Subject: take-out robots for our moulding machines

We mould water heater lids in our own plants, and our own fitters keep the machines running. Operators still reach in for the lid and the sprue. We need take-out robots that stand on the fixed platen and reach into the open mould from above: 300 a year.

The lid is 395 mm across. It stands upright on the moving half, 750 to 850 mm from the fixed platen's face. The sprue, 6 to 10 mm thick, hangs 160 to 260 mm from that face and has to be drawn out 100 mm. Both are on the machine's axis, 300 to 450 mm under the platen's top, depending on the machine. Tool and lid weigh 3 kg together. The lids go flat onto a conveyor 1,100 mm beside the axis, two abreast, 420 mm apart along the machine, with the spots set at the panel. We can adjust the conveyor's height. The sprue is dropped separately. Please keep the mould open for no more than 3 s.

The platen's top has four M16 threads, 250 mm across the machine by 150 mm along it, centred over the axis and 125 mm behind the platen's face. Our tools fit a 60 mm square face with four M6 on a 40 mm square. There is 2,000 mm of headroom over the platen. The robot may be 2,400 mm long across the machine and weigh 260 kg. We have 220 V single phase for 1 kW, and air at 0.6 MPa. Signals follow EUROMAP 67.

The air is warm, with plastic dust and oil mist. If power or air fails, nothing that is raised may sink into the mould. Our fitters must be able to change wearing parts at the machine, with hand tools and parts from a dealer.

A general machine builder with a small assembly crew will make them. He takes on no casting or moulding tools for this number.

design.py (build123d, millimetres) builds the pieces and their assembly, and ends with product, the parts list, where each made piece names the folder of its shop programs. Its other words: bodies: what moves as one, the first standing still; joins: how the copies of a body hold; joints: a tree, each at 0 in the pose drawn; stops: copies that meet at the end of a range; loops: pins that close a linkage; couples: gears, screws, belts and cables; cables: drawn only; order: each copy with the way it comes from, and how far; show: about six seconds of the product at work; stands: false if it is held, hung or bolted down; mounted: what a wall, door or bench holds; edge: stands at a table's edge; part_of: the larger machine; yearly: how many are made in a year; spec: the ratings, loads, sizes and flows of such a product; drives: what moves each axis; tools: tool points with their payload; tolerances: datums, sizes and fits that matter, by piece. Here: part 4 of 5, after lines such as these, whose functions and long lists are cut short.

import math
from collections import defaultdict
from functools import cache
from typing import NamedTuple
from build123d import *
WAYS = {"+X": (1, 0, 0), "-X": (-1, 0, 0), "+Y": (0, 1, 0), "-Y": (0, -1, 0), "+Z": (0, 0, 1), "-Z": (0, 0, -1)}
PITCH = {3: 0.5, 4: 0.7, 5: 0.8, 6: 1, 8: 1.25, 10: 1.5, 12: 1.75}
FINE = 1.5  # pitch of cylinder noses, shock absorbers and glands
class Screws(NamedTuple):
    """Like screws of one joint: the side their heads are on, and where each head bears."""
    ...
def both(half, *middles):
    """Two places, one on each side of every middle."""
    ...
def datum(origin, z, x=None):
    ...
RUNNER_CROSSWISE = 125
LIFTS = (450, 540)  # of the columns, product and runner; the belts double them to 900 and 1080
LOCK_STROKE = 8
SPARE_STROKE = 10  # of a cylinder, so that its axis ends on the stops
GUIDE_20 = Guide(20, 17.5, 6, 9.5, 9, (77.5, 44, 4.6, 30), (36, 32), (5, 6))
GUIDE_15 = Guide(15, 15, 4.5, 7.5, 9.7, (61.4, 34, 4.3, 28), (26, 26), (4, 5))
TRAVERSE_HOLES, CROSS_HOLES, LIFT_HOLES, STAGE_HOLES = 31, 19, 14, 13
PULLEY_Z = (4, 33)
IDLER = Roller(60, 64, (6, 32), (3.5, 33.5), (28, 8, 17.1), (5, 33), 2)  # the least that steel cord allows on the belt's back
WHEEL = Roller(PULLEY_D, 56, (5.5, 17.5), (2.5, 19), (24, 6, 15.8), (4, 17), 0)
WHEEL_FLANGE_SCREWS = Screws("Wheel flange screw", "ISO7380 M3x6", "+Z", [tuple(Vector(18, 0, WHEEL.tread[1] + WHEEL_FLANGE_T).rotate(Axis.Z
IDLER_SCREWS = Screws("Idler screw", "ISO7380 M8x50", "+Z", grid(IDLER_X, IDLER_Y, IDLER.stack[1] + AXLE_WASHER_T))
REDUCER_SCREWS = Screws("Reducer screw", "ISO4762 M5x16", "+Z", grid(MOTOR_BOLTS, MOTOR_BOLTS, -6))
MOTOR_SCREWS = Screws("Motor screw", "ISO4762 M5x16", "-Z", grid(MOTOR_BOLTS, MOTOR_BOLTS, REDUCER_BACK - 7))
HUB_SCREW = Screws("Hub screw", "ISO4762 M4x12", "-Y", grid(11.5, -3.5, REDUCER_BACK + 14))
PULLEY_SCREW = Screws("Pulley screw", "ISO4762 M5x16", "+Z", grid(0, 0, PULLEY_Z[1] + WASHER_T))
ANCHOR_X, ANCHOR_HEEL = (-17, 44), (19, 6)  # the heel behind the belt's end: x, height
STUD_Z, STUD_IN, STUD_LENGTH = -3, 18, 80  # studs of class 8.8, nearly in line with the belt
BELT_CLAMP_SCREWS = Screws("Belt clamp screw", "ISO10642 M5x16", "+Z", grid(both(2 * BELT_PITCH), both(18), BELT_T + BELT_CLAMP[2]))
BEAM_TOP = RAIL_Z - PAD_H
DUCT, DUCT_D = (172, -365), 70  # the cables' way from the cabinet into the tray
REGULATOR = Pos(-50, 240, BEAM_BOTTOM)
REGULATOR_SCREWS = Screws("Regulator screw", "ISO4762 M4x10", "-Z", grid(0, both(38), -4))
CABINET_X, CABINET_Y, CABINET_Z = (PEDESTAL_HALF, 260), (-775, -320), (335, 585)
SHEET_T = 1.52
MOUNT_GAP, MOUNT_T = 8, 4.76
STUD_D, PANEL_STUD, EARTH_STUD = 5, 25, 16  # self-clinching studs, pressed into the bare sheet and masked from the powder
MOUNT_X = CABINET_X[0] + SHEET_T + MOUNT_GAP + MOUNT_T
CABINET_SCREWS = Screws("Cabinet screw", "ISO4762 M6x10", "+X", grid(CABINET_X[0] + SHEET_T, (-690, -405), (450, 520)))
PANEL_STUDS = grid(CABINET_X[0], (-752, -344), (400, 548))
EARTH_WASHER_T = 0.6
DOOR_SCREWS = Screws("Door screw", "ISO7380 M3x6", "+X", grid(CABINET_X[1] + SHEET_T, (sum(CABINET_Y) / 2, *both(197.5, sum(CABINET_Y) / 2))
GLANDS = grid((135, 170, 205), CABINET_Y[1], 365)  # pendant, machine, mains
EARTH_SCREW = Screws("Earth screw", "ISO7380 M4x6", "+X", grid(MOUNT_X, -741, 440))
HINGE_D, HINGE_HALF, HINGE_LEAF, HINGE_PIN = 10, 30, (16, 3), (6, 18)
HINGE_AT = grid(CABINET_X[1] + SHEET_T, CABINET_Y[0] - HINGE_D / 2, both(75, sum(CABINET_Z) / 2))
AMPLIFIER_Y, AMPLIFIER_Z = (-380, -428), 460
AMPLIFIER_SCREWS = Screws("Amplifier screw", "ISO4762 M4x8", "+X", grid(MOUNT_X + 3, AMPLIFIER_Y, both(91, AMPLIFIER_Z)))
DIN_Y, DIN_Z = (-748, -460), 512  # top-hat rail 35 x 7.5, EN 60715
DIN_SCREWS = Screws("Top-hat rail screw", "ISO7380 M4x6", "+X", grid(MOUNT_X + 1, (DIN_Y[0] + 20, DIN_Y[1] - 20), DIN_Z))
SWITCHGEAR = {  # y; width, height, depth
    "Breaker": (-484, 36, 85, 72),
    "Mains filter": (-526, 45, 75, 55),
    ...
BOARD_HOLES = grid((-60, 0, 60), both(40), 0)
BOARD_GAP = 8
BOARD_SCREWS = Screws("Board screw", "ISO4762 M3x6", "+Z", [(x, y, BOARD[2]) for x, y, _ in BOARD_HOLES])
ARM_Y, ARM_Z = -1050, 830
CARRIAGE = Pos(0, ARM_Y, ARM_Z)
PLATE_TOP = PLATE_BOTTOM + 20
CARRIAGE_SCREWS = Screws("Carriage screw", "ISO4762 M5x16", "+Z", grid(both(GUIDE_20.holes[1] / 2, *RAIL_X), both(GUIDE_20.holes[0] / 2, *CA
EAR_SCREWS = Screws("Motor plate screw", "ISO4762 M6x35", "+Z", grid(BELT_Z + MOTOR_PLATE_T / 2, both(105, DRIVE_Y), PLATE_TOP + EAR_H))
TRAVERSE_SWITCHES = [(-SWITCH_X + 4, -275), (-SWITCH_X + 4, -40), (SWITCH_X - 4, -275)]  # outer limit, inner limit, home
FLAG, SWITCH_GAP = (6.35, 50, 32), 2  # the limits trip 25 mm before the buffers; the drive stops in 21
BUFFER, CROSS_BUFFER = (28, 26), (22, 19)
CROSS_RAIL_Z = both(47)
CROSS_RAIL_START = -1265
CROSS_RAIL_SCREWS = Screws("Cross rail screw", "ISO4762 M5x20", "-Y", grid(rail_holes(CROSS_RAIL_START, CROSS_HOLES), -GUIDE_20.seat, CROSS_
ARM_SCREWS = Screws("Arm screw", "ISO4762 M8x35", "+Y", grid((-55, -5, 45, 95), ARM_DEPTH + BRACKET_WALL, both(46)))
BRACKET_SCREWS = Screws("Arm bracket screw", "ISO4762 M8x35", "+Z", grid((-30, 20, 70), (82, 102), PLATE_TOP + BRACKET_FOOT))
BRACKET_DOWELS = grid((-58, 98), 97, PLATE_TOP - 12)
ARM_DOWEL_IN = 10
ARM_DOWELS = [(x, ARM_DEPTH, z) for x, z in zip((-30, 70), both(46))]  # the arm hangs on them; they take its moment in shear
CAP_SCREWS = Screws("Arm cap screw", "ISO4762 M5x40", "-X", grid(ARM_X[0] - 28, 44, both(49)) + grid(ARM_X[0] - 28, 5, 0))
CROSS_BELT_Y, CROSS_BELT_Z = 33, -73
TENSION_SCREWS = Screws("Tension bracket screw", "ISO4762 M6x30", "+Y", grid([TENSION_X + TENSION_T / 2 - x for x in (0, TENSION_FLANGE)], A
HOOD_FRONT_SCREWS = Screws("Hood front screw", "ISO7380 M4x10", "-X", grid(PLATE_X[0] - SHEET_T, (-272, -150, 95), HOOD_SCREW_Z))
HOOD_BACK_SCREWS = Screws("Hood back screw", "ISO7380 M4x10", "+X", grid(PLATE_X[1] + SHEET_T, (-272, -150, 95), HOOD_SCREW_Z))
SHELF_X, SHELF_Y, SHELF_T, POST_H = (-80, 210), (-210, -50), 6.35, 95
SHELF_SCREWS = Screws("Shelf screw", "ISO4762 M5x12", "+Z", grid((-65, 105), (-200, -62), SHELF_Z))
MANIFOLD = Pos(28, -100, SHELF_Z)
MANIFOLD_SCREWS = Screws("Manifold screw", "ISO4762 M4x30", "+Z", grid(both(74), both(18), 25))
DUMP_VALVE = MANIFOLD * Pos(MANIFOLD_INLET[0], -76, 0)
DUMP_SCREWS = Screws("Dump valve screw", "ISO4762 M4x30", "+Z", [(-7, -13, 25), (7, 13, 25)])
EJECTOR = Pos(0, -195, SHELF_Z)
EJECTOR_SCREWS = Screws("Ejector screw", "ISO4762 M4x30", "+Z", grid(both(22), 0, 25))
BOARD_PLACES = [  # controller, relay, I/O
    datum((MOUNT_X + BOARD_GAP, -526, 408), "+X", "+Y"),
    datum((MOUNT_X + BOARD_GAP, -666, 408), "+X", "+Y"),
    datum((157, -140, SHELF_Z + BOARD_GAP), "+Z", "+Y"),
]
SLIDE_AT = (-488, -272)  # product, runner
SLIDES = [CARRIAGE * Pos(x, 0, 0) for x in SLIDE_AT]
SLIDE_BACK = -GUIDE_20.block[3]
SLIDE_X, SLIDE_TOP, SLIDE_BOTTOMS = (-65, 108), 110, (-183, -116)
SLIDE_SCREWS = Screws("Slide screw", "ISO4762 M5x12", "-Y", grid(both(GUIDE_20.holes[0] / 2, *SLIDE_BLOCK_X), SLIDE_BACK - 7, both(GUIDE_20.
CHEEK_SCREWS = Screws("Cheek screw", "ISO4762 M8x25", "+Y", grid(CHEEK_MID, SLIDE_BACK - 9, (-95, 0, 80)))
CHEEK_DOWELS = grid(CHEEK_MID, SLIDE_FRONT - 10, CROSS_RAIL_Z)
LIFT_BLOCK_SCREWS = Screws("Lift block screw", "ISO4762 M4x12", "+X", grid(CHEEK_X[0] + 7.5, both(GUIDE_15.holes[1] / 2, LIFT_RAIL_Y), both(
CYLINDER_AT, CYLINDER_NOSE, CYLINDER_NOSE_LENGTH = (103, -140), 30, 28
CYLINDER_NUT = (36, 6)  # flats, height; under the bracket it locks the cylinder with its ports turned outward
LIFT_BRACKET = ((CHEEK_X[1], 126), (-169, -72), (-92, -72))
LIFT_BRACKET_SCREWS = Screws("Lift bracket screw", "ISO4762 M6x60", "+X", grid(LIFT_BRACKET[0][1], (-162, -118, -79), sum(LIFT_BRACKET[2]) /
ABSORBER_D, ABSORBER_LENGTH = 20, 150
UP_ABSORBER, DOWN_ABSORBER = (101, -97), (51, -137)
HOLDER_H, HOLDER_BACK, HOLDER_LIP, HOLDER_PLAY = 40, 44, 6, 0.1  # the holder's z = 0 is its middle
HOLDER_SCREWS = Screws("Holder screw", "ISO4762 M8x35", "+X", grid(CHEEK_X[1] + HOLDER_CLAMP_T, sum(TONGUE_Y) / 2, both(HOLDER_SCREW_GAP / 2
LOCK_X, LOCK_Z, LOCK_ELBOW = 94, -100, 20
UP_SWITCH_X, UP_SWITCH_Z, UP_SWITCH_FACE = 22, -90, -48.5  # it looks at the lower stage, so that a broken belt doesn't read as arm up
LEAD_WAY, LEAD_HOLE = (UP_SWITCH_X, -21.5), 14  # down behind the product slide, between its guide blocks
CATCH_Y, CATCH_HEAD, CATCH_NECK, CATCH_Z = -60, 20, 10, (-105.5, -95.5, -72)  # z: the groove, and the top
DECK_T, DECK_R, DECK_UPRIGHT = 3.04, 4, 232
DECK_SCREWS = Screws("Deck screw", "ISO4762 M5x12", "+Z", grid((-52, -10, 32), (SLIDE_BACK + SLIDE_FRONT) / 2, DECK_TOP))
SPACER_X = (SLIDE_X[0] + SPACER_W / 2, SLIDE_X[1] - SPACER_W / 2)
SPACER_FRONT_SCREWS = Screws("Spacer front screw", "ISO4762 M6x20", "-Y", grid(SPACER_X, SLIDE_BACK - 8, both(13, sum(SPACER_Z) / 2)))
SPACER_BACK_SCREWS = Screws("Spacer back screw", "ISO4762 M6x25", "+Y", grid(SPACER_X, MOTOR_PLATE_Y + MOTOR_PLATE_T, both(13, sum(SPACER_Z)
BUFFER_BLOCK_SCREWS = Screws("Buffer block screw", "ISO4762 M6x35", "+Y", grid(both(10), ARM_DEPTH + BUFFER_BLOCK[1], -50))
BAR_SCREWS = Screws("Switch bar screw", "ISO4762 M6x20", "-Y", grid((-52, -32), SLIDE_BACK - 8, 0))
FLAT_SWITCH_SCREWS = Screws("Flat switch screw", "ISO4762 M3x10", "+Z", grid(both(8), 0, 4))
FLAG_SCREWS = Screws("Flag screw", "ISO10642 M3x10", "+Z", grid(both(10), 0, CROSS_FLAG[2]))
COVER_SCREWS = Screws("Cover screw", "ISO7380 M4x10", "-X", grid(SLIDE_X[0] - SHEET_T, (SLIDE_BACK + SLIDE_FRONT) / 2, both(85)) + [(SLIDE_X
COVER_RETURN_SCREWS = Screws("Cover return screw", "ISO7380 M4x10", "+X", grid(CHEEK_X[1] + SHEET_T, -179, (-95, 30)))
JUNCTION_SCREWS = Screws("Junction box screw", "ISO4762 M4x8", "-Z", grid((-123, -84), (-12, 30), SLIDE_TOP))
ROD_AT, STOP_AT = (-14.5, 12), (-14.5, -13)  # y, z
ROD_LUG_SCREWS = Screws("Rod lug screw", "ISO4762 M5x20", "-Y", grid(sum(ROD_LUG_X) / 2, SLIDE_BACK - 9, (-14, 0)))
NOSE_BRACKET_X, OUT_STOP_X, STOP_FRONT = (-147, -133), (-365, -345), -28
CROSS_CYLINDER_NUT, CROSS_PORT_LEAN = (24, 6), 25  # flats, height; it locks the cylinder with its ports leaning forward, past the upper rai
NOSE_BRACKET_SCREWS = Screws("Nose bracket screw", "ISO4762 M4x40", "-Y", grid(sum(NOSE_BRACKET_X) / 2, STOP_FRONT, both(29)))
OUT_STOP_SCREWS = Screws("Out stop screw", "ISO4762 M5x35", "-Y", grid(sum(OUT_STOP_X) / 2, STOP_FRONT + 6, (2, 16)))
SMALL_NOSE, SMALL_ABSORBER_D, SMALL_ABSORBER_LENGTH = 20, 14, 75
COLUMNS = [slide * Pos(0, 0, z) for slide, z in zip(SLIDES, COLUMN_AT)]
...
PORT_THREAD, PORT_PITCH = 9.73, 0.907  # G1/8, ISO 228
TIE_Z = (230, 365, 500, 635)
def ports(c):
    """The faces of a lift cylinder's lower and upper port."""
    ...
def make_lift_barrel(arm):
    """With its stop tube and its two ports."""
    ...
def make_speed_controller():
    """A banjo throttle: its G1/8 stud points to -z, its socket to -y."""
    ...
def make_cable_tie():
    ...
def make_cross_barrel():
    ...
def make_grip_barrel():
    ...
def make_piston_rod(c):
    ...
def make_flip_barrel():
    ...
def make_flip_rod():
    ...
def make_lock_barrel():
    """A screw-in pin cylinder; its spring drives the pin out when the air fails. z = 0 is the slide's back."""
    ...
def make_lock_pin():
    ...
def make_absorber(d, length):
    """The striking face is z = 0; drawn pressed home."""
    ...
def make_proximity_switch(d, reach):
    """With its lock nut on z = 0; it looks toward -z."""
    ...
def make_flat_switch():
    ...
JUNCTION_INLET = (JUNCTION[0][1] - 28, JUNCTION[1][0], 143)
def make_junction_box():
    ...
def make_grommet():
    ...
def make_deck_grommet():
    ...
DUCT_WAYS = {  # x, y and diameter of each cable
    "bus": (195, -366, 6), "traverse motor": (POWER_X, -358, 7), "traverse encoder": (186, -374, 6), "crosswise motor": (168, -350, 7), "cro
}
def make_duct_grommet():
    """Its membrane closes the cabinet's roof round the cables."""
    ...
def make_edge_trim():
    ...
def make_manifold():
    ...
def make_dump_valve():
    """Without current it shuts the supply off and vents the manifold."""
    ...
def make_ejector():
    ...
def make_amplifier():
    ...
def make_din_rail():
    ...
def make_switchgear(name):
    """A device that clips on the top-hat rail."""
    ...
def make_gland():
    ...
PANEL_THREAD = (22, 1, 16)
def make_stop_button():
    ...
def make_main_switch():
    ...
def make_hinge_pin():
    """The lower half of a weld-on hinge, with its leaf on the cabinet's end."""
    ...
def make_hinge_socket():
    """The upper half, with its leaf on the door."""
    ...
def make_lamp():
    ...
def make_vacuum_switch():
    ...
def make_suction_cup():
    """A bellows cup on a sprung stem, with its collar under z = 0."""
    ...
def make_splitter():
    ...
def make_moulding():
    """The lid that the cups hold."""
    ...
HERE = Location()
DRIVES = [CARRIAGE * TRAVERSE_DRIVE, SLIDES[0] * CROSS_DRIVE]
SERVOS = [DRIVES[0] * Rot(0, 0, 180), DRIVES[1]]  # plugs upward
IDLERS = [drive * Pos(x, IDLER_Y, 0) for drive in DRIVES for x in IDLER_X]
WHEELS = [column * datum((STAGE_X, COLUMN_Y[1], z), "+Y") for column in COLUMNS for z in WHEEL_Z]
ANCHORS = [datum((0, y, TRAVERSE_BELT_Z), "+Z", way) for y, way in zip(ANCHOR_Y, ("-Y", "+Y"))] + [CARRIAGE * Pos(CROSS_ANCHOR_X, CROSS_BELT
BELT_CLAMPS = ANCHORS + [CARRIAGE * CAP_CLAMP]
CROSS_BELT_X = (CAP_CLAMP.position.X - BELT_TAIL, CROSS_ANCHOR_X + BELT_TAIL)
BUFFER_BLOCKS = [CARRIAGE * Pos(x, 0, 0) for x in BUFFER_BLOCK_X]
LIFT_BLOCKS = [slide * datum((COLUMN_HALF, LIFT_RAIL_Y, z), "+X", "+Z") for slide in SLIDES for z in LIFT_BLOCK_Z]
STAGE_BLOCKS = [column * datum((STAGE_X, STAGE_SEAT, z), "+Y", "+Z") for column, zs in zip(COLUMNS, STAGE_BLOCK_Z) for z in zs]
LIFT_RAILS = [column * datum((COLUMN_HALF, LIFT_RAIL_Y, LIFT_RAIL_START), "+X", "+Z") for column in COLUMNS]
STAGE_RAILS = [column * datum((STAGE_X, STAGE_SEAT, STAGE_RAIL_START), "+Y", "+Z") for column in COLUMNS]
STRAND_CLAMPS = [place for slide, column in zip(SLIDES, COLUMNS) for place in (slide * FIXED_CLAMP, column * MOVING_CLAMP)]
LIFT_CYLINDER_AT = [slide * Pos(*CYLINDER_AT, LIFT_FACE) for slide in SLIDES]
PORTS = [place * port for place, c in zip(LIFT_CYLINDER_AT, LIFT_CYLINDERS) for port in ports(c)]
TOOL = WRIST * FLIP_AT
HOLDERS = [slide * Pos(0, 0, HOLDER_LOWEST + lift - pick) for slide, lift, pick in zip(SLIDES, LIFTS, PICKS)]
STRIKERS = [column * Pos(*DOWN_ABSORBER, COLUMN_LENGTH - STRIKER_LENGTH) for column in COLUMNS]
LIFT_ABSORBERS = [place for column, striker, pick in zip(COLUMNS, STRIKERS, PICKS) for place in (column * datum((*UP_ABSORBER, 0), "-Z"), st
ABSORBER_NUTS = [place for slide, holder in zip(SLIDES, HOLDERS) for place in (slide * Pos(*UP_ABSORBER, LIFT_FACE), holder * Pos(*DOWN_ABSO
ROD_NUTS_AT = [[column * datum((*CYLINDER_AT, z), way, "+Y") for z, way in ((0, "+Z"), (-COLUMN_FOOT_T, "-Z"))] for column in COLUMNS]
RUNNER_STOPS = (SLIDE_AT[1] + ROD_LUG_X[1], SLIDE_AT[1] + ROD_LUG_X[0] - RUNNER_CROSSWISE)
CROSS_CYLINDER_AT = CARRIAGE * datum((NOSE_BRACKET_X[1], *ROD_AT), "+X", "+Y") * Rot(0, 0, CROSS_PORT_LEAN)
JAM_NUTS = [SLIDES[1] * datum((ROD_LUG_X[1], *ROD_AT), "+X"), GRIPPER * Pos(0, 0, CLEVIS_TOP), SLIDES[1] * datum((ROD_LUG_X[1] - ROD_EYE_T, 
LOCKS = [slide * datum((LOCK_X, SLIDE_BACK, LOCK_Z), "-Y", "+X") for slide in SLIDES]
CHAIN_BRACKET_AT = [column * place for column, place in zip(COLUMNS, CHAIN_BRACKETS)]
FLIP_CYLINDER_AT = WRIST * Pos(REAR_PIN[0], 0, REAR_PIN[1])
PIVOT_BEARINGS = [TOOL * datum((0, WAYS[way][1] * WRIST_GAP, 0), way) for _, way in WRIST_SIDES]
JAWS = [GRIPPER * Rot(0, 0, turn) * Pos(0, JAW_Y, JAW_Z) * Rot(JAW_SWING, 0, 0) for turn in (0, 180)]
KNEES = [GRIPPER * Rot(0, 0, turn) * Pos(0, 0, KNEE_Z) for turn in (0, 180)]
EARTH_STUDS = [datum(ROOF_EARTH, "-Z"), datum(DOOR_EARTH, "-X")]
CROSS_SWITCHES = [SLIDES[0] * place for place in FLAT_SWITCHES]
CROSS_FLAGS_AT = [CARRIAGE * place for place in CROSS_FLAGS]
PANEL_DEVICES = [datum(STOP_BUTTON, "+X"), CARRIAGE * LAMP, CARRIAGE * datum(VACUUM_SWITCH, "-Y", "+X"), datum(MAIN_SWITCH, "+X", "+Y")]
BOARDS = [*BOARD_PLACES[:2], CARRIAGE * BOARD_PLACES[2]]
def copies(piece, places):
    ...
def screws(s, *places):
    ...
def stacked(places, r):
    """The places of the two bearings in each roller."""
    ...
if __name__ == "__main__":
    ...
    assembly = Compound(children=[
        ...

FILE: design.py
        *screws(REGULATOR_SCREWS, REGULATOR),  # Regulator screw
        HERE * make_cabinet(),  # Cabinet-1
        *copies(make_door_strip(), [HERE, Pos(0, sum(CABINET_Y), sum(CABINET_Z)) * Rot(180, 0, 0)]),  # Door strip
        HERE * make_cabinet_end(),  # Cabinet end-1
        HERE * make_cabinet_gland_end(),  # Cabinet gland end-1
        HERE * make_cabinet_door(),  # Cabinet door-1
        *copies(make_hinge_pin(), [Pos(*p) for p in HINGE_AT]),  # Hinge pin
        *copies(make_hinge_socket(), [Pos(*p) for p in HINGE_AT]),  # Hinge socket
        HERE * make_mounting_plate(),  # Mounting plate-1
        *copies(make_stud(PANEL_STUD), [datum(p, "+X") for p in PANEL_STUDS]),  # Panel stud
        *copies(make_ring(5.3, 12, MOUNT_GAP), [datum((MOUNT_X - MOUNT_T, y, z), "-X") for _, y, z in PANEL_STUDS]),  # Mounting spacer
        *copies(make_nut(STUD_D, 8, 4.7), [datum((MOUNT_X, y, z), "+X") for _, y, z in PANEL_STUDS]),  # Panel nut
        *screws(CABINET_SCREWS),  # Cabinet screw
        *screws(DOOR_SCREWS),  # Door screw
        *screws(EARTH_SCREW),  # Earth screw
        *copies(make_stud(EARTH_STUD), EARTH_STUDS),  # Earth stud
        *copies(make_ring(5.3, 10, EARTH_WASHER_T), [place * Pos(0, 0, SHEET_T) for place in EARTH_STUDS]),  # Serrated washer
        *copies(make_nut(STUD_D, 8, 4.7), [place * Pos(0, 0, SHEET_T + EARTH_WASHER_T) for place in EARTH_STUDS]),  # Earth nut
        Pos(*DUCT, 0) * make_duct_grommet(),  # Duct grommet-1
        *copies(make_gland(), [datum(p, "+Y") for p in GLANDS]),  # Cable gland
        *copies(make_nut(16, 22, 5), [datum((x, y - SHEET_T, z), "-Y") for x, y, z in GLANDS]),  # Gland nut
        *copies(make_amplifier(), [Pos(MOUNT_X, y, AMPLIFIER_Z) for y in AMPLIFIER_Y]),  # Servo amplifier
        *screws(AMPLIFIER_SCREWS),  # Amplifier screw
        HERE * make_din_rail(),  # Top-hat rail-1
        *screws(DIN_SCREWS),  # Top-hat rail screw
        Pos(MOUNT_X, SWITCHGEAR["Breaker"][0], DIN_Z) * make_switchgear("Breaker"),  # Breaker-1
        Pos(MOUNT_X, SWITCHGEAR["Mains filter"][0], DIN_Z) * make_switchgear("Mains filter"),  # Mains filter-1
        Pos(MOUNT_X, SWITCHGEAR["Contactor"][0], DIN_Z) * make_switchgear("Contactor"),  # Contactor-1
        Pos(MOUNT_X, SWITCHGEAR["Safety relay"][0], DIN_Z) * make_switchgear("Safety relay"),  # Safety relay-1
        Pos(MOUNT_X, SWITCHGEAR["Gate relay"][0], DIN_Z) * make_switchgear("Gate relay"),  # Gate relay-1
        Pos(MOUNT_X, SWITCHGEAR["Power supply"][0], DIN_Z) * make_switchgear("Power supply"),  # Power supply-1
        Pos(MOUNT_X, SWITCHGEAR["Terminal block"][0], DIN_Z) * make_switchgear("Terminal block"),  # Terminal block-1
        BOARDS[0] * make_controller_board(),  # Controller board-1
        BOARDS[1] * make_relay_board(),  # Relay board-1
        BOARDS[2] * make_io_board(),  # IO board-1
        *copies(make_spacer_post(3, 5.5, BOARD_GAP), [place * Pos(x, y, -BOARD_GAP) for place in BOARDS for x, y, _ in BOARD_HOLES]),  # Board spacer
        *screws(BOARD_SCREWS, *BOARDS),  # Board screw
        PANEL_DEVICES[0] * make_stop_button(),  # Stop button-1
        PANEL_DEVICES[1] * make_lamp(),  # Alarm lamp-1
        PANEL_DEVICES[2] * make_vacuum_switch(),  # Vacuum switch-1
        PANEL_DEVICES[3] * make_main_switch(),  # Main switch-1
        *copies(make_ring(PANEL_THREAD[0], 29, 6), [place * Pos(0, 0, -SHEET_T - 6) for place in PANEL_DEVICES]),  # Ring nut
        CARRIAGE * make_carriage_plate(),  # Carriage plate-1
        *screws(CARRIAGE_SCREWS, CARRIAGE),  # Carriage screw
        *copies(make_proximity_switch(12, ARM_Z + PLATE_TOP - BEAM_TOP - FLAG[2] - SWITCH_GAP), [CARRIAGE * Pos(x, y, PLATE_TOP) for x, y in TRAVERSE_SWITCHES]),  # Traverse switch
        CARRIAGE * make_traverse_motor_plate(),  # Traverse motor plate-1
        *screws(EAR_SCREWS, CARRIAGE),  # Motor plate screw
        *copies(make_reducer_case(), DRIVES),  # Reducer case
        *copies(make_reducer_output(), DRIVES),  # Reducer output
        *copies(make_reducer_input(), DRIVES),  # Reducer input
        *screws(HUB_SCREW, *DRIVES),  # Hub screw
        *screws(REDUCER_SCREWS, *DRIVES),  # Reducer screw
        *copies(make_servo_case(), SERVOS),  # Servo case
        *copies(make_servo_rotor(), SERVOS),  # Servo rotor
        *screws(MOTOR_SCREWS, *DRIVES),  # Motor screw
        *copies(make_drive_pulley(), DRIVES),  # Drive pulley
        *copies(make_pulley_washer(), [drive * Pos(0, 0, PULLEY_Z[1]) for drive in DRIVES]),  # Pulley washer
        *screws(PULLEY_SCREW, *DRIVES),  # Pulley screw
        *copies(make_belt_loop(), DRIVES),  # Belt loop
        *copies(make_idler(), IDLERS),  # Idler
        *copies(make_idler_axle(), IDLERS),  # Idler axle
        *copies(make_idler_spacer(), [place * Pos(0, 0, IDLER.stack[0] + IDLER.bearing[1]) for place in IDLERS]),  # Idler spacer
        *copies(make_inner_ring(IDLER), stacked(IDLERS, IDLER)),  # Idler inner ring
        *copies(make_outer_ring(IDLER), stacked(IDLERS, IDLER)),  # Idler outer ring
        *copies(make_axle_washer(), [place * Pos(0, 0, r.stack[1]) for places, r in ((IDLERS, IDLER), (WHEELS, WHEEL)) for place in places]),  # Axle washer
        *screws(IDLER_SCREWS, *DRIVES),  # Idler screw
        TRAVERSE_CHAIN_AT * make_traverse_chain_moving(),  # Traverse chain upper run-1
        *screws(CARRIAGE_CHAIN_SCREWS, TRAVERSE_CHAIN_AT),  # Carriage chain screw
        CARRIAGE * make_arm_bracket(),  # Arm bracket-1
        *copies(make_dowel(8, 24), [CARRIAGE * Pos(*p) for p in BRACKET_DOWELS]),  # Bracket dowel
        *screws(BRACKET_SCREWS, CARRIAGE),  # Arm bracket screw
        CARRIAGE * make_cross_arm(),  # Cross arm-1
        *copies(make_dowel(10, 30), [CARRIAGE * datum((x, y - ARM_DOWEL_IN, z), "+Y") for x, y, z in ARM_DOWELS]),  # Arm dowel
        *screws(ARM_SCREWS, CARRIAGE),  # Arm screw
        *copies(make_rail(GUIDE_20, CROSS_HOLES), [CARRIAGE * datum((CROSS_RAIL_START, 0, z), "-Y", "+X") for z in CROSS_RAIL_Z]),  # Cross rail
        *screws(CROSS_RAIL_SCREWS, CARRIAGE),  # Cross rail screw
        *copies(make_cross_flag(), CROSS_FLAGS_AT),  # Cross flag
        *screws(FLAG_SCREWS, *CROSS_FLAGS_AT),  # Flag screw
        CARRIAGE * make_arm_cap(),  # Arm cap-1
        *screws(CAP_SCREWS, CARRIAGE),  # Arm cap screw
        CARRIAGE * make_tension_bracket(),  # Tension bracket-1
        *screws(TENSION_SCREWS, CARRIAGE),  # Tension bracket screw
        CARRIAGE * Pos(CROSS_BELT_X[0], CROSS_BELT_Y, CROSS_BELT_Z) * make_belt(CROSS_BELT_X[1] - CROSS_BELT_X[0]),  # Cross belt-1
        *copies(make_buffer_block(), BUFFER_BLOCKS),  # Buffer block
        *screws(BUFFER_BLOCK_SCREWS, *BUFFER_BLOCKS),  # Buffer block screw
        CARRIAGE * make_nose_bracket(),  # Nose bracket-1
        *screws(NOSE_BRACKET_SCREWS, CARRIAGE),  # Nose bracket screw
        CARRIAGE * make_out_stop(),  # Out stop-1
        *screws(OUT_STOP_SCREWS, CARRIAGE),  # Out stop screw
        *copies(make_absorber(SMALL_ABSORBER_D, SMALL_ABSORBER_LENGTH), [CARRIAGE * datum((x, *STOP_AT), way) for x, way in zip(RUNNER_STOPS, ("-X", "+X"))]),  # Cross absorber
        *copies(make_nut(SMALL_ABSORBER_D, 19, 5), [CARRIAGE * datum((x, *STOP_AT), way, "+Y") for x, way in ((NOSE_BRACKET_X[1], "+X"), (OUT_STOP_X[0], "-X"))]),  # Cross absorber nut
        CROSS_CYLINDER_AT * make_cross_barrel(),  # Cross cylinder-1
        CROSS_CYLINDER_AT * make_piston_rod(CROSS_CYLINDER),  # Cross piston rod-1
        CARRIAGE * datum((NOSE_BRACKET_X[0], *ROD_AT), "-X", "+Z") * make_nut(SMALL_NOSE, *CROSS_CYLINDER_NUT),  # Cross cylinder nut-1
        *copies(make_nut(8, 13, JAM_NUT), JAM_NUTS),  # Jam nut
        CARRIAGE * CROSS_CHAIN_AT * make_cross_chain_fixed(),  # Cross chain end-1
        *screws(ARM_CHAIN_SCREWS, CARRIAGE * CROSS_CHAIN_AT),  # Arm chain screw
        *copies(make_spacer_post(5, 10, POST_H), [CARRIAGE * Pos(x, y, PLATE_TOP) for x, y, _ in SHELF_SCREWS.seats]),  # Shelf post
        CARRIAGE * make_valve_shelf(),  # Valve shelf-1
        *screws(SHELF_SCREWS, CARRIAGE),  # Shelf screw
        CARRIAGE * MANIFOLD * make_manifold(),  # Valve manifold-1
        *screws(MANIFOLD_SCREWS, CARRIAGE * MANIFOLD),  # Manifold screw
        CARRIAGE * DUMP_VALVE * make_dump_valve(),  # Dump valve-1
        *screws(DUMP_SCREWS, CARRIAGE * DUMP_VALVE),  # Dump valve screw
        CARRIAGE * EJECTOR * make_ejector(),  # Vacuum ejector-1
        *screws(EJECTOR_SCREWS, CARRIAGE * EJECTOR),  # Ejector screw
        CARRIAGE * make_hood(),  # Hood-1
        CARRIAGE * make_hood_front(),  # Hood front-1
        CARRIAGE * make_hood_back(),  # Hood back-1
        CARRIAGE * make_edge_trim(),  # Edge trim-1
        *screws(HOOD_FRONT_SCREWS, CARRIAGE),  # Hood front screw
        *screws(HOOD_BACK_SCREWS, CARRIAGE),  # Hood back screw
        SLIDES[0] * make_product_slide(),  # Product slide-1
        SLIDES[1] * make_runner_slide(),  # Runner slide-1
        *screws(SLIDE_SCREWS, *SLIDES),  # Slide screw
        *copies(make_cheek(), SLIDES),  # Cheek
        *copies(make_dowel(6, 20), [slide * datum(p, "+Y") for slide in SLIDES for p in CHEEK_DOWELS]),  # Cheek dowel
        *screws(CHEEK_SCREWS, *SLIDES),  # Cheek screw
        *copies(make_guide_block(GUIDE_15), LIFT_BLOCKS + STAGE_BLOCKS),  # Guide block 15
        *screws(LIFT_BLOCK_SCREWS, *SLIDES),  # Lift block screw
        *copies(make_lift_bracket(), SLIDES),  # Lift bracket
        *screws(LIFT_BRACKET_SCREWS, *SLIDES),  # Lift bracket screw
        *copies(make_absorber_holder(), HOLDERS),  # Absorber holder
        *copies(make_holder_clamp(), HOLDERS),  # Holder clamp
        *screws(HOLDER_SCREWS, *HOLDERS),  # Holder screw

        *copies(make_absorber(ABSORBER_D, ABSORBER_LENGTH), LIFT_ABSORBERS),  # Lift absorber
        *copies(make_nut(ABSORBER_D, 26, 6), [place * Rot(0, 0, turn) for place, turn in zip(ABSORBER_NUTS, (0, 90) * 2)]),  # Lift absorber nut
        LIFT_CYLINDER_AT[0] * make_lift_barrel(0),  # Product cylinder-1
        LIFT_CYLINDER_AT[0] * make_piston_rod(LIFT_CYLINDERS[0]),  # Product piston rod-1
        LIFT_CYLINDER_AT[1] * make_lift_barrel(1),  # Runner cylinder-1
        LIFT_CYLINDER_AT[1] * make_piston_rod(LIFT_CYLINDERS[1]),  # Runner piston rod-1
        *copies(make_nut(CYLINDER_NOSE, *CYLINDER_NUT), [slide * datum((*CYLINDER_AT, LIFT_BRACKET[2][0]), "-Z", "+Y") for slide in SLIDES]),  # Cylinder nut
        *copies(make_speed_controller(), PORTS),  # Speed controller
        *copies(make_cable_tie(), [LIFT_CYLINDER_AT[1] * Pos(0, 0, z) for z in TIE_Z]),  # Cable tie
        *copies(make_nut(ROD_ENDS[0][0], *ROD_NUTS[0]), ROD_NUTS_AT[0]),  # Product rod nut
        *copies(make_nut(ROD_ENDS[1][0], *ROD_NUTS[1]), ROD_NUTS_AT[1]),  # Rod nut
        *copies(make_lock_barrel(), LOCKS),  # Lock cylinder
        *copies(make_lock_pin(), LOCKS),  # Lock pin
        *copies(make_proximity_switch(8, SLIDE_BACK - UP_SWITCH_FACE), [slide * datum((UP_SWITCH_X, SLIDE_BACK, UP_SWITCH_Z), "+Y", "+X") for slide in SLIDES]),  # Arm-up switch
        *copies(make_fixed_clamp(), SLIDES),  # Fixed clamp
        *screws(FIXED_CLAMP_SCREWS, *SLIDES),  # Fixed clamp screw
        *copies(make_moving_clamp(), COLUMNS),  # Moving clamp
        *screws(MOVING_CLAMP_SCREWS, *COLUMNS),  # Moving clamp screw
        *copies(make_toothed_plate(), STRAND_CLAMPS[::2]),  # Toothed plate
        *copies(make_strand_clamp_plate(), STRAND_CLAMPS[1::2]),  # Strand clamp plate
        *screws(CLAMP_SCREWS, *STRAND_CLAMPS),  # Strand clamp screw
        SLIDES[0] * make_product_deck(),  # Product deck-1
        SLIDES[1] * make_runner_deck(),  # Runner deck-1
        *screws(DECK_SCREWS, *SLIDES),  # Deck screw
        SLIDES[0] * LIFT_CHAIN_AT[0] * make_lift_chain(0),  # Product chain-1
        SLIDES[1] * LIFT_CHAIN_AT[1] * make_lift_chain(1),  # Runner chain-1
        *screws(DECK_CHAIN_SCREWS[0], SLIDES[0] * LIFT_CHAIN_AT[0]),  # Product deck chain screw
        *screws(DECK_CHAIN_SCREWS[1], SLIDES[1] * LIFT_CHAIN_AT[1]),  # Runner deck chain screw
        *copies(make_drive_spacer(), [SLIDES[0] * Pos(x - SPACER_X[0], 0, 0) for x in SPACER_X]),  # Drive spacer
        *screws(SPACER_FRONT_SCREWS, SLIDES[0]),  # Spacer front screw
        SLIDES[0] * make_cross_motor_plate(),  # Cross motor plate-1
        *screws(SPACER_BACK_SCREWS, SLIDES[0]),  # Spacer back screw
        SLIDES[0] * make_switch_bar(),  # Switch bar-1
        *screws(BAR_SCREWS, SLIDES[0]),  # Switch bar screw
        *copies(make_flat_switch(), CROSS_SWITCHES),  # Cross switch
        *screws(FLAT_SWITCH_SCREWS, *CROSS_SWITCHES),  # Flat switch screw
        SLIDES[0] * make_junction_box(),  # Junction box-1
        SLIDES[0] * datum(JUNCTION_INLET, "-Y") * make_grommet(),  # Grommet-1
        SLIDES[0] * Pos(*LEAD_WAY, SLIDE_TOP) * make_deck_grommet(),  # Deck grommet-1
        *screws(JUNCTION_SCREWS, SLIDES[0]),  # Junction box screw
        CARRIAGE * CROSS_CHAIN_AT * make_cross_chain_moving(),  # Cross chain-1
        *screws(JUNCTION_CHAIN_SCREWS, CARRIAGE * CROSS_CHAIN_AT),  # Junction chain screw
        SLIDES[0] * make_slide_cover(),  # Slide cover-1
        *screws(COVER_SCREWS, SLIDES[0]),  # Cover screw
        *screws(COVER_RETURN_SCREWS, SLIDES[0]),  # Cover return screw
        SLIDES[1] * make_rod_lug(),  # Rod lug-1
        *screws(ROD_LUG_SCREWS, SLIDES[1]),  # Rod lug screw
        *copies(make_column(), COLUMNS),  # Column
        *copies(make_rail(GUIDE_15, LIFT_HOLES), LIFT_RAILS),  # Lift rail
        *copies(make_rail(GUIDE_15, STAGE_HOLES), STAGE_RAILS),  # Stage rail
        *screws(LIFT_RAIL_SCREWS, *COLUMNS),  # Lift rail screw
        *screws(STAGE_RAIL_SCREWS, *COLUMNS),  # Stage rail screw
        *copies(make_tension_block(), [column * Pos(0, 0, z) for column in COLUMNS for z in WHEEL_Z]),  # Tension block
        *copies(make_belt_wheel(), WHEELS),  # Belt wheel
        *copies(make_wheel_flange(), WHEELS),  # Wheel flange
        *screws(WHEEL_FLANGE_SCREWS, *WHEELS),  # Wheel flange screw
        *copies(make_wheel_axle(), WHEELS),  # Wheel axle
        *copies(make_wheel_spacer(), [place * Pos(0, 0, WHEEL.stack[0] + WHEEL.bearing[1]) for place in WHEELS]),  # Wheel spacer
        *copies(make_inner_ring(WHEEL), stacked(WHEELS, WHEEL) + PIVOT_BEARINGS),  # Inner ring
        *copies(make_outer_ring(WHEEL), stacked(WHEELS, WHEEL) + PIVOT_BEARINGS),  # Outer ring
        *screws(WHEEL_SCREWS, *COLUMNS),  # Wheel screw
        *copies(make_lift_belt(), COLUMNS),  # Doubling belt
        *copies(make_column_cap(), COLUMNS),  # Column cap
        *screws(COLUMN_CAP_SCREWS, *COLUMNS),  # Column cap screw
        *screws(JACK_SCREWS, *COLUMNS),  # Jack screw
        *copies(make_striker(), STRIKERS),  # Striker
        *screws(STRIKER_SCREW, *COLUMNS),  # Striker screw
        COLUMNS[0] * make_column_foot(),  # Column foot-1
        COLUMNS[1] * make_runner_foot(),  # Runner foot-1
        *screws(COLUMN_FOOT_SCREWS, *COLUMNS),  # Column foot screw
        COLUMNS[0] * Pos(LOCK_X, CATCH_Y, 0) * make_product_catch(),  # Product catch-1
        COLUMNS[1] * Pos(LOCK_X, CATCH_Y, 0) * make_runner_catch(),  # Runner catch-1
        *screws(CATCH_SCREW, *COLUMNS),  # Catch screw
        COLUMNS[0] * make_product_stage(),  # Product stage-1
        COLUMNS[1] * make_runner_stage(),  # Runner stage-1
        *screws(STAGE_SCREWS[0], COLUMNS[0]) + screws(STAGE_SCREWS[1], COLUMNS[1]),  # Stage screw
        COLUMNS[0] * datum(TARGETS[0], "+Y") * make_spacer_post(TARGET_D, 10, TARGET_H[0]),  # Product target-1
        COLUMNS[1] * datum(TARGETS[1], "+Y") * make_spacer_post(TARGET_D, 10, TARGET_H[1]),  # Runner target-1
        CHAIN_BRACKET_AT[0] * make_product_chain_bracket(),  # Product chain bracket-1
        CHAIN_BRACKET_AT[1] * make_runner_chain_bracket(),  # Runner chain bracket-1
        *screws(CHAIN_BRACKET_SCREWS, *CHAIN_BRACKET_AT),  # Chain bracket screw
        *copies(make_nut_plate(), CHAIN_BRACKET_AT),  # Nut plate
        *copies(make_end_link(), CHAIN_BRACKET_AT),  # Chain end link
        *screws(END_LINK_SCREWS, *CHAIN_BRACKET_AT),  # End link screw
        WRIST * make_wrist_head(),  # Wrist head-1
        *screws(HEAD_SCREWS[0], WRIST),  # Wrist head screw outer
        *screws(HEAD_SCREWS[1], WRIST),  # Wrist head screw inner
        WRIST * make_wrist_front_plate(),  # Wrist front plate-1
        WRIST * make_wrist_back_plate(),  # Wrist back plate-1
        *screws(WRIST_PLATE_SCREWS[0], WRIST),  # Wrist front screw
        *screws(WRIST_PLATE_SCREWS[1], WRIST),  # Wrist back screw
        WRIST * Pos(BRIDGES[0][0], 0, BRIDGES[0][1]) * make_wide_bridge(),  # Wide bridge-1
        WRIST * Pos(BRIDGES[1][0], 0, BRIDGES[1][1]) * make_stop_bridge(),  # Stop bridge-1
        *screws(BRIDGE_SCREWS[0], WRIST),  # Bridge front screw
        *screws(BRIDGE_SCREWS[1], WRIST),  # Bridge back screw
        *copies(make_absorber(WRIST_ABSORBER[0], WRIST_ABSORBER[2]), [WRIST * datum((x, 0, tip), "-Z") for (x, _), tip in zip(BRIDGES, STOP_TIPS)]),  # Wrist absorber
        *copies(make_nut(WRIST_ABSORBER[0], 13, JAM_NUT), [WRIST * datum((x, 0, z + BRIDGE[1] / 2), "+Z", "+Y") for x, z in BRIDGES]),  # Stop nut
        FLIP_CYLINDER_AT * Rot(90, 0, 0) * make_rear_pin(),  # Rear pin-1
        *copies(make_pin_bush(), [FLIP_CYLINDER_AT * datum((0, -WAYS[way][1] * WRIST_GAP, 0), way) for _, way in WRIST_SIDES]),  # Pin bush
        FLIP_CYLINDER_AT * make_flip_barrel(),  # Flip cylinder-1
        FLIP_CYLINDER_AT * make_flip_rod(),  # Flip piston rod-1
        TOOL * make_flip_block(),  # Flip block-1
        TOOL * datum((0, -27.5, 0), "+Y") * make_dowel(PIVOT_D, 55),  # Pivot pin-1
        TOOL * datum((CRANK, -20, CRANK), "+Y") * make_dowel(PIN_D, 40),  # Crank pin-1
        TOOL * make_tool_plate(),  # Tool plate-1
        *screws(TOOL_PLATE_SCREWS, TOOL),  # Tool plate screw
        TOOL * make_tool_spider(),  # Tool spider-1
        *screws(SPIDER_SCREWS, TOOL),  # Spider screw
        *copies(make_suction_cup(), [TOOL * Pos(*p) for p in CUPS]),  # Suction cup
        *copies(make_nut(10, 14, 3), [TOOL * Pos(x, y, TOOL_Z) for x, y, _ in CUPS]),  # Cup nut
        TOOL * Pos(*SPLITTER) * make_splitter(),  # Vacuum splitter-1
        TOOL * Pos(SPIDER_X, SPIDER_Y, TOOL_Z - SPIDER_T - CUP_H) * make_moulding(),  # Moulding-1
        GRIPPER * make_gripper_body(),  # Gripper body-1
        *screws(GRIPPER_SCREWS[0], GRIPPER),  # Gripper screw outer
        *screws(GRIPPER_SCREWS[1], GRIPPER),  # Gripper screw inner
        GRIPPER * Pos(0, 0, SPIGOT_H) * make_grip_barrel(),  # Grip cylinder-1
        GRIPPER * Pos(0, 0, SPIGOT_H) * make_piston_rod(GRIP_CYLINDER),  # Grip piston rod-1
        GRIPPER * make_jaw_clevis(),  # Jaw clevis-1
        KNEES[0] * datum((-7, 0, 0), "+X") * make_dowel(LINK_PIN, 14),  # Knee pin-1
        *copies(make_toggle_link(), [knee * Rot(-LINK_SLOPE, 0, 0) for knee in KNEES]),  # Toggle link
        *copies(make_dowel(LINK_PIN, JAW_T), [jaw * datum((-JAW_T / 2, *JAW_TAIL), "+X") for jaw in JAWS]),  # Tail pin
        *copies(make_jaw(), JAWS),  # Jaw
        *copies(make_dowel(JAW_PIN, GRIPPER_STEM[0]), [GRIPPER * datum((-GRIPPER_STEM[0] / 2, y, JAW_Z), "+X") for y in both(JAW_Y)[::-1]]),  # Jaw pin
    ])


# ================================================================ the product
WHITE, BRIGHT, GREY, POLISHED = "#e3e3de paint", "#e4e7ea aluminium", "#a9a9a8 aluminium", "chrome"
ZINC, BLACKENED, BLACK = "zinc steel", "blackened steel", "#161618 plastic"
MADE = {
    ("mild steel S235", WHITE): [
        "Riser foot", "Riser tube", "Riser rib", "Riser head", "Pedestal foot", "Pedestal side", "Pedestal cabinet side", "Pedestal back", "Pedestal belly", "Pedestal top",
        "Beam", "Rail pad", "Beam end", "Stop lug", "Switch flag", "Zone flag",
    ],
    ("steel DC01", WHITE): ["Chain tray", "Cabinet", "Door strip", "Cabinet end", "Cabinet gland end", "Cabinet door", "Hood", "Hood front", "Hood back", "Slide cover", "Product chain bracket", "Runner chain bracket"],
    ("mild steel S235", "#23222e paint"): ["Sign frame"],
    ("acrylic", "#d9c9c9 plastic"): ["Sign panel"],
    ("mild steel S235", ZINC): ["Mounting plate", "Belt clamp", "Toothed clamp", "Nut plate", "Pulley washer", "Strand clamp plate", "Toothed plate", "Tension block", "Holder clamp"],
    ("steel DC01", ZINC): ["Wheel flange", "Cross flag"],
    ("steel C45", BLACKENED): ["Idler axle", "Idler spacer", "Wheel axle", "Wheel spacer", "Axle washer", "Product catch", "Runner catch", "Striker", "Toggle link"],
    ("steel C45", "#75634f paint"): ["Jaw"],
    ("stainless steel 303", "stainless steel"): ["Rear pin"],
    ("brass C360", "brass"): ["Jaw clevis", "Pin bush"],
    ("aluminium 6063-T6", WHITE): ["Cross arm"],
    ("aluminium 6063-T6", BRIGHT): ["Column"],
    ("aluminium 6063-T6", GREY): ["Product stage", "Runner stage"],
    ("aluminium 6061-T6", "#dcd6cd paint"): ["Arm cap"],
    ("aluminium 6061-T6", "#2a2a2a aluminium"): ["Carriage plate"],
    ("aluminium 7075-T6", "#55565a aluminium"): ["Drive pulley"],
    ("aluminium 6061-T6", "#75634f aluminium"): ["Gripper body"],
    ("aluminium 6061-T6", POLISHED): ["Wrist head", "Wrist front plate", "Wrist back plate", "Stop bridge", "Wide bridge", "Flip block", "Tool plate"],
    ("aluminium 6061-T6", "aluminium"): [
        "Belt anchor", "Traverse motor plate", "Cross motor plate", "Idler", "Belt wheel", "Arm bracket", "Tension bracket", "Buffer block", "Nose bracket", "Out stop",
        "Product slide", "Runner slide", "Cheek", "Lift bracket", "Absorber holder", "Fixed clamp", "Moving clamp", "Drive spacer", "Switch bar", "Rod lug",
        "Column cap", "Column foot", "Runner foot", "Tool spider",
    ],
    ("aluminium 5052-H32", "aluminium"): ["Valve shelf", "Product deck", "Runner deck"],
    ("FR4", "green plastic"): ["Controller board", "Relay board", "IO board"],
}
pieces = {name: {"folder": name.lower().replace(" ", "_"), "material": material, "finish": finish} for (material, finish), names in MADE.items() for name in names}


def buy(name, bought, material=None, finish=None, grams=None, threads=()):
    given = {"bought": bought, "material": material, "finish": finish or material, "grams": grams, "threads": list(threads)}
    pieces[name] = {key: value for key, value in given.items() if value}


def male(d, pitch, start, end):
    return {"male": True, "d": d, "pitch": pitch, "from": [0, 0, start], "to": [0, 0, end]}


def female(d, pitch, start, end):
    return {**male(d, pitch, start, end), "male": False}


def nuts(s, start, end, place=HERE):
    """The threads of a bought part that these screws go into, from start to end under their heads."""
    ends = [[list((place * datum(seat, s.way) * Pos(0, 0, -depth)).position) for depth in (start, end)] for seat in s.seats]
    return [{"male": False, "d": s.d, "pitch": PITCH[s.d], "from": a, "to": b} for a, b in ends]


def buy_cylinder(barrel_name, rod_name, bought, c, grams, more=()):
    buy(barrel_name, bought, "stainless steel", grams=grams[0], threads=[male(c.nose[0], FINE, 0, -c.nose[1]), *more])
    buy(rod_name, bought, "steel", "chrome", grams[1], [male(*c.end[:2], -c.reach, -c.reach - c.end[2])])


def planned(name, *holes):
    """Threads of a made piece that a part with a lock nut goes into: diameter, pitch, mouth, the side it opens to, depth."""
    pieces[name]["threads"] = [{"male": False, "d": d, "pitch": pitch, "from": list(mouth), "to": list(Vector(mouth) - Vector(WAYS[way]) * depth)} for d, pitch, mouth, way, depth in holes]


planned("Belt anchor", (8, PITCH[8], (ANCHOR_X[1], 0, STUD_Z), "+X", STUD_IN + 1))
planned("Lift bracket", *[(d, FINE, (*spot, LIFT_FACE), "+Z", 20) for d, spot in ((ABSORBER_D, UP_ABSORBER), (CYLINDER_NOSE, CYLINDER_AT))])
planned("Absorber holder", (ABSORBER_D, FINE, (*DOWN_ABSORBER, -HOLDER_H / 2), "-Z", HOLDER_H))
for name in ("Stop bridge", "Wide bridge"):
    planned(name, (*WRIST_ABSORBER[:2], (0, 0, BRIDGE[1] / 2), "+Z", BRIDGE[1]))
for name, xs, more in (("Nose bracket", NOSE_BRACKET_X, [(SMALL_NOSE, ROD_AT)]), ("Out stop", OUT_STOP_X, [])):
    planned(name, *[(d, FINE, (xs[1], *spot), "+X", xs[1] - xs[0]) for d, spot in [(SMALL_ABSORBER_D, STOP_AT), *more]])
for size, g in (("20", GUIDE_20), ("15", GUIDE_15)):
    holes = Screws("", "ISO4762 M{}x{}".format(*g.thread), "+Z", block_holes(g))
    buy(f"Guide block {size}", f"linear guide HG{size}, hardened and ground", "steel", "#55565a steel", {"20": 300, "15": 180}[size], nuts(holes, 0, holes.length))
for name, size, grams in (("Traverse rail", 20, 4070), ("Cross rail", 20, 2470), ("Lift rail", 15, 1190), ("Stage rail", 15, 1100)):
    buy(name, f"linear guide HG{size}, hardened and ground", "steel", "#8d8c86 steel", grams)
REDUCER, SERVO = "planetary reducer 60 mm, 10:1, sealed, for 1500 N on its shaft", "AC servo motor 220 V 400 W, 1.27 Nm, 3000 rpm, with 17-bit encoder"
buy("Reducer case", REDUCER, "aluminium", "#4a4a4e paint", 560, nuts(REDUCER_SCREWS, 6, 19) + nuts(MOTOR_SCREWS, 7, 19))
buy("Reducer output", REDUCER, "steel", grams=310, threads=nuts(PULLEY_SCREW, 5, 19))
buy("Reducer input", REDUCER, "steel", grams=150, threads=nuts(HUB_SCREW, 4, 13))
buy("Servo case", SERVO, "steel", "#1d1d20 paint", 950)
buy("Servo rotor", SERVO, "steel", grams=400)
for name in ("Traverse belt", "Cross belt", "Belt loop"):
    buy(name, "toothed belt HTD 5M x 25, steel cord, open", "TPU", "#3c3e32 plastic")
buy("Doubling belt", "toothed belt HTD 5M x 10, steel cord, endless 1830", "TPU", BLACK)
for name, number in (("Idler inner ring", 6001), ("Idler outer ring", 6001), ("Inner ring", 6901), ("Outer ring", 6901)):
    buy(name, f"BEARING {number}")
TRAVERSE_LINKS, CROSS_LINKS, LIFT_LINKS = (
    f"cable chain {c.height} x {c.width}, R{c.radius:.0f}, with steel end brackets and strain relief" for c in (TRAVERSE_CHAIN, CROSS_CHAIN, LIFT_CHAINS[0])
)
buy("Traverse chain lower run", TRAVERSE_LINKS, "PA6-GF30", BLACK)
buy("Traverse chain upper run", TRAVERSE_LINKS, "PA6-GF30", BLACK)
buy("Cross chain end", CROSS_LINKS, "PA6-GF30", BLACK)
buy("Cross chain", CROSS_LINKS, "PA6-GF30", BLACK)
for arm, s in zip(ARM_NAMES, DECK_CHAIN_SCREWS):
    buy(f"{arm} chain", LIFT_LINKS, "PA6-GF30", BLACK, threads=nuts(s, DECK_T, DECK_T + PAD_T))
buy("Chain end link", LIFT_LINKS, "PA6-GF30", BLACK, threads=nuts(END_LINK_SCREWS, BRACKET_T, BRACKET_T + PAD_T))
for arm, c, stroke, grams in zip(ARM_NAMES, LIFT_CYLINDERS, LIFTS, ((1150, 1100), (980, 700))):
    tappings = [{**female(PORT_THREAD, PORT_PITCH, 0, 0), "from": list(p.position), "to": list((p * Pos(0, 0, -5)).position)} for p in ports(c)]
    buy_cylinder(f"{arm} cylinder", f"{arm} piston rod", f"round air cylinder {c.bore} x {stroke + SPARE_STROKE} with stop tube, ports G1/8", c, grams, tappings)
buy_cylinder("Cross cylinder", "Cross piston rod", f"air cylinder 20 x {RUNNER_CROSSWISE + SPARE_STROKE} with reed switches", CROSS_CYLINDER, (200, 90))
buy_cylinder("Grip cylinder", "Grip piston rod", "air cylinder 20 x 10, spring return, with reed switch", GRIP_CYLINDER, (100, 45))
FLIP_CYLINDER = f"air cylinder 32 x {2 * CRANK + SPARE_STROKE} with eyes, air cushions and reed switches"
buy("Flip cylinder", FLIP_CYLINDER, "stainless steel", "#d8cdbd steel", 330)
buy("Flip piston rod", FLIP_CYLINDER, "steel", "chrome", 220)
LOCK_SPRING = 20  # N; the pin is out at 0.3 MPa, and the arms begin to sink at 0.2
LOCK_CYLINDER = f"pin cylinder 12 x {LOCK_STROKE}, extended by a spring of {LOCK_SPRING} N"
buy("Lock cylinder", LOCK_CYLINDER, "brass", "nickel", threads=[male(16, FINE, 0, 14)])
buy("Lock pin", LOCK_CYLINDER, "steel")
buy("Cylinder nut", "lock nut M30 x 1.5", "steel", ZINC, threads=[female(CYLINDER_NOSE, FINE, 0, CYLINDER_NUT[1])])
buy("Cross cylinder nut", f"lock nut M20 x 1.5, {CROSS_CYLINDER_NUT[0]} across flats", "steel", ZINC, threads=[female(SMALL_NOSE, FINE, 0, CROSS_CYLINDER_NUT[1])])
buy("Speed controller", "one-way flow control valve G1/8, for 8 mm tube", "PBT-GF30", BLACK, threads=[male(PORT_THREAD, PORT_PITCH, 0, -4.5)])
buy("Cable tie", "cable tie 9 x 200", "PA6", BLACK)
buy("Lift absorber", "hydraulic shock absorber M20 x 1.5, stroke 30, 44 J", "steel", BLACKENED, 230, [male(ABSORBER_D, FINE, -8, 6 - ABSORBER_LENGTH)])
buy("Lift absorber nut", "lock nut M20 x 1.5", "steel", ZINC, threads=[female(ABSORBER_D, FINE, 0, 6)])
buy("Cross absorber", "hydraulic shock absorber M14 x 1.5", "steel", BLACKENED, 65, [male(SMALL_ABSORBER_D, FINE, -8, 6 - SMALL_ABSORBER_LENGTH)])
buy("Cross absorber nut", "lock nut M14 x 1.5", "steel", ZINC, threads=[female(SMALL_ABSORBER_D, FINE, 0, 5)])
buy("Wrist absorber", "hydraulic shock absorber M8 x 1 with cap, stroke 6, 3 J", "steel", BLACKENED, 12, [male(*WRIST_ABSORBER[:2], -8, 6 - WRIST_ABSORBER[2])])
for name, (d, height), joules in (("Rubber buffer", BUFFER, 30), ("Cross buffer", CROSS_BUFFER, 11.5)):
    buy(name, f"elastomer crash damper {d} x {height}, {joules} J, with steel base and M6 stud", "TPE", "black rubber", threads=[male(6, 1, 0, -10)])
buy("Traverse switch", "inductive proximity switch M12, 24 V", "brass", "nickel", 30, [male(12, 1, 0, -20)])
buy("Arm-up switch", "inductive proximity switch M8, 24 V", "brass", "nickel", 14, [male(8, 1, 0, -15)])
buy("Cross switch", "flat inductive proximity switch, 24 V", "PBT-GF30", "orange plastic")
buy("Junction box", "die-cast junction box 80 x 63 x 69 with terminals", "aluminium", "#bdbab4 paint",
    threads=nuts(JUNCTION_SCREWS, DECK_T, DECK_T + 5) + nuts(JUNCTION_CHAIN_SCREWS, PAD_T, PAD_T + 5, Pos(-SLIDE_AT[0], 0, 0) * CROSS_CHAIN_AT))
buy("Grommet", "grommet for a 24 mm hole", "rubber", "black rubber")
buy("Deck grommet", f"grommet for a {LEAD_HOLE} mm hole", "rubber", "black rubber")
buy("Duct grommet", f"split membrane grommet for a {DUCT_D} mm hole and {len(DUCT_WAYS)} cables", "rubber", "black rubber")
buy("Edge trim", "edge trim for 1.5 mm sheet", "rubber EPDM", "black rubber")
buy("Filter regulator", "filter regulator G3/8 with gauge, 0.49 MPa", "aluminium", "#1d1d20 paint", 650)
buy("Valve manifold", "manifold with six 5/3 closed-centre solenoid valves and one 5/2, 13 coils 24 V 1.5 W, exhaust throttles, hand vents and pressure switch", "aluminium", grams=1500)
buy("Dump valve", "3/2 soft-start and dump solenoid valve G1/4, shut without current, 24 V 1.5 W", "aluminium", grams=180)
buy("Vacuum ejector", "vacuum ejector with check valve, blow-off port and silencer, nozzle 1.3", "aluminium", grams=90)
buy("Suction cup", "bellows suction cup 40 on a sprung stem", "silicone", "#7fa9d0 plastic", 25, [male(10, 1, 0, 16)])
buy("Cup nut", "lock nut M10 x 1", "brass", "nickel", threads=[female(10, 1, 0, 3)])
buy("Vacuum splitter", "push-in distributor, 6 mm to four 4 mm", "PBT-GF30", "#5b8fc4 plastic", threads=[male(6, 1, 0, -6)])
buy("Servo amplifier", "servo drive 220 V 400 W, 2.8 A, 8.4 A peak, with dynamic brake and built-in 40 W braking resistor", "PC-ABS V0", "dark grey plastic", 900)
buy("Top-hat rail", "DIN rail 35 x 7.5", "steel", ZINC)
for name, bought, grams in (
    ("Breaker", "circuit breaker, 2 poles, C10", 230), ("Mains filter", "mains filter 250 V 10 A", 220), ("Contactor", "contactor 9 A, coil 24 V", 350),
    ("Safety relay", "two-channel safety relay 24 V, four contacts, monitored reset", 200), ("Gate relay", "two-channel safety relay 24 V, three contacts", 200),
    ("Power supply", "power supply 220 V to 24 V 5 A", 600), ("Terminal block", "terminal blocks 2.5 mm2 with earth clamp", 90),
):
    buy(name, bought, "PC-ABS V0", "light grey plastic", grams)
for name, bought, finish in (
    ("Stop button", "emergency stop button 22 mm, two NC contacts", "#c0281e plastic"), ("Alarm lamp", "LED alarm lamp 22 mm, 24 V 0.5 W", "#b0403a plastic"),
    ("Vacuum switch", "vacuum switch with display, 24 V", "#c5c9d2 plastic"), ("Main switch", "lockable main switch 22 mm, 2 poles, 250 V 16 A", "#1d1d20 plastic"),
):
    buy(name, bought, "PC", finish, threads=[male(*PANEL_THREAD[:2], 0, -PANEL_THREAD[2])])
buy("Ring nut", "ring nut M22 x 1", "PA6-GF30", BLACK, threads=[female(*PANEL_THREAD[:2], 0, 6)])
buy("Cable gland", "GLAND M16", finish=BLACK)
buy("Gland nut", "gland lock nut M16 x 1.5", "PA6", BLACK, threads=[female(16, FINE, 0, 5)])
buy("Board spacer", "hexagonal spacer M3 x 8 with stud", "brass", threads=[male(3, PITCH[3], 0, -6), female(3, PITCH[3], BOARD_GAP, BOARD_GAP - 7)])
buy("Shelf post", f"hexagonal spacer M5 x {POST_H} with stud", "steel", ZINC, threads=[male(5, PITCH[5], 0, -10), female(5, PITCH[5], POST_H, POST_H - 11)])
buy("Mounting spacer", f"spacer sleeve 5.3 x 12 x {MOUNT_GAP}", "steel", ZINC)

for arm, height in zip(ARM_NAMES, TARGET_H):
    buy(f"{arm} target", f"hexagonal spacer M5 x {height} with stud", "steel", ZINC, threads=[male(TARGET_D, PITCH[TARGET_D], 0, -10)])
buy("Serrated washer", "serrated washer DIN 6798 A 5.3", "steel", ZINC)
for name in ("Hinge pin", "Hinge socket"):
    buy(name, f"weld-on lift-off hinge {2 * HINGE_HALF} x {HINGE_D}", "steel", WHITE)
for name, bought in (
    ("Beam dowel", "ISO2338 10x24"), ("Arm dowel", "ISO2338 10x30"), ("Bracket dowel", "ISO2338 8x24"), ("Cheek dowel", "ISO2338 6x20"), ("Pivot pin", "ISO2338 12x55"), ("Crank pin", "ISO2338 10x40"),
    ("Jaw pin", "ISO2338 5x24"), ("Tension stud", f"ROD M8x{STUD_LENGTH}"), ("Tension nut", "ISO4032 M8"), ("Product rod nut", "ISO4035 M12x1.25"), ("Rod nut", "ISO4035 M10x1.25"),
    ("Knee pin", "ISO2338 4x14"), ("Tail pin", "ISO2338 4x8"), ("Jam nut", "ISO4035 M8"), ("Stop nut", "ISO4035 M8x1"), ("Tray chain nut", "ISO4032 M4"),
    ("Panel stud", f"STUD M5x{PANEL_STUD}"), ("Panel nut", "ISO4032 M5"), ("Earth stud", f"STUD M5x{EARTH_STUD}"), ("Earth nut", "ISO4032 M5"),
):
    buy(name, bought)
buy("Nose nut", "ISO4032 M12", finish=BLACKENED)
pieces["Moulding"] = {"bought": "water heater lid, the moulding that is taken out", "material": "PP", "finish": "#d6d3bd plastic", "prop": True}

# ---------------------------------------------------------------- bodies, joins and order of assembly
bodies = defaultdict(list, frame=[])
joins = []
SLIDE_BODIES, COLUMN_BODIES, STAGE_BODIES, STOP_BODIES = ([f"{arm.lower()} {link}" for arm in ARM_NAMES] for link in ("slide", "column", "stage", "lower stop"))
JAW_BODIES, LINK_BODIES = ([f"{side} {link}" for side in ("back", "front")] for link in ("jaw", "link"))
AXES = ("traverse", "crosswise")
FEET = ("Column foot-1", "Runner foot-1")


def some(name, count, lot=0):
    """The copies of one lot, where a piece comes in lots of count."""
    return [f"{name}-{lot * count + k + 1}" for k in range(count)]


def on(body, *names):
    bodies[body] += names
    return list(names)


def pointing(way, place=HERE):
    return [round(v, 4) for v in Plane(place * datum((0, 0, 0), way)).z_dir]


def put(names, way, travel=120, place=HERE):
    return {"put": [names] if isinstance(names, str) else names, "from": pointing(way, place), "travel": travel}


def fit(body, names, way, travel=120, place=HERE):
    return put(on(body, *([names] if isinstance(names, str) else names)), way, travel, place)


def routed(body, name, *path):
    return {"put": on(body, name), "path": [list(p) for p in path]}


def screw(body, s, lot=0, place=HERE):
    buy(s.name, s.size, finish=None if s.size.startswith("ISO7380") else BLACKENED)
    return fit(body, some(s.name, len(s.seats), lot), s.way, s.length + 2, place)


def group(name, steps, way, travel=300, place=HERE):
    return [{"group": name, "steps": steps}, put("@" + name, way, travel, place)]


def laid(body, name, how="threaded"):
    return {"put": on(body, name), "in_place": how}


def join(how, base, *names):
    joins.extend([name, base, how] for name in names)


def roller_steps(names, k, body, carrier, place, *more):
    """A roller with its bearings, spacer and axle, built aside."""
    wheel, shaft, spacer, inner_ring, outer_ring = names
    inner_rings, outer_rings = on(carrier, *some(inner_ring, 2, k)), on(body, *some(outer_ring, 2, k))
    join("press", f"{wheel}-{k + 1}", *outer_rings)
    steps = [
        fit(body, f"{wheel}-{k + 1}", "+Z", 40, place), put([inner_rings[0], outer_rings[0]], "+Z", 40, place), fit(carrier, f"{shaft}-{k + 1}", "-Z", 40, place),
        fit(carrier, f"{spacer}-{k + 1}", "+Z", 40, place), put([inner_rings[1], outer_rings[1]], "+Z", 40, place),
    ]
    return group(body, [*steps, *more], "+Z", 50, place)


def drive_steps(k, carrier, plate):
    """Reducer, motor, pulley and idlers on their plate."""
    place, n, pulley, rotor = DRIVES[k], k + 1, f"{AXES[k]} pulley", f"{AXES[k]} rotor"
    join("clamp", f"Servo rotor-{n}", f"Reducer input-{n}")
    steps = [
        fit(carrier, plate, "+Z"),
        put(on(carrier, f"Reducer case-{n}") + on(pulley, f"Reducer output-{n}") + on(rotor, f"Reducer input-{n}"), "-Z", 60, place), screw(carrier, REDUCER_SCREWS, k, place),
        put(on(carrier, f"Servo case-{n}") + on(rotor, f"Servo rotor-{n}"), "-Z", 60, place), screw(carrier, MOTOR_SCREWS, k, place), {**screw(rotor, HUB_SCREW, k, place), "travel": 45},
        fit(pulley, f"Drive pulley-{n}", "+Z", 50, place), fit(pulley, f"Pulley washer-{n}", "+Z", 20, place), screw(pulley, PULLEY_SCREW, k, place),
        laid(carrier, f"Belt loop-{n}"),
    ]
    for j in (0, 1):
        steps += roller_steps(("Idler", "Idler axle", "Idler spacer", "Idler inner ring", "Idler outer ring"), 2 * k + j, f"{AXES[k]} idler {j + 1}", carrier, place)
    return steps + [fit(carrier, some("Axle washer", 2, k), "+Z", 20, place), screw(carrier, IDLER_SCREWS, k, place)]


def belt_end_steps(body, k):
    plate = ("Belt clamp-1", "Belt clamp-2", "Toothed clamp-1", "Belt clamp-3")[k]
    join("clamp", plate, ("Traverse belt-1", "Cross belt-1")[k // 2])
    return [fit(body, plate, "+Z", 30, BELT_CLAMPS[k]), screw(body, BELT_CLAMP_SCREWS, k, BELT_CLAMPS[k])]


def stud_steps(body, k):
    return [fit(body, f"Tension stud-{k + 1}", "+X", 80, ANCHORS[k]), *[fit(body, nut, "+X", 35, ANCHORS[k]) for nut in some("Tension nut", 2, k)]]


def board_steps(body, k, name):
    place = BOARD_PLACES[k]
    return [fit(body, some("Board spacer", len(BOARD_HOLES), k), "+Z", 20, place), fit(body, name, "+Z", 40, place), screw(body, BOARD_SCREWS, k, place)]


def panel_steps(body, k, name):
    return [fit(body, name, "+Z", 40, PANEL_DEVICES[k]), fit(body, f"Ring nut-{k + 1}", "-Z", 35, PANEL_DEVICES[k])]


def earth_steps(k, sheet):
    place = EARTH_STUDS[k]
    join("press", sheet, f"Earth stud-{k + 1}")
    return [fit("frame", f"Earth stud-{k + 1}", "-Z", 20, place), *[fit("frame", f"{name}-{k + 1}", "+Z", 18, place) for name in ("Serrated washer", "Earth nut")]]
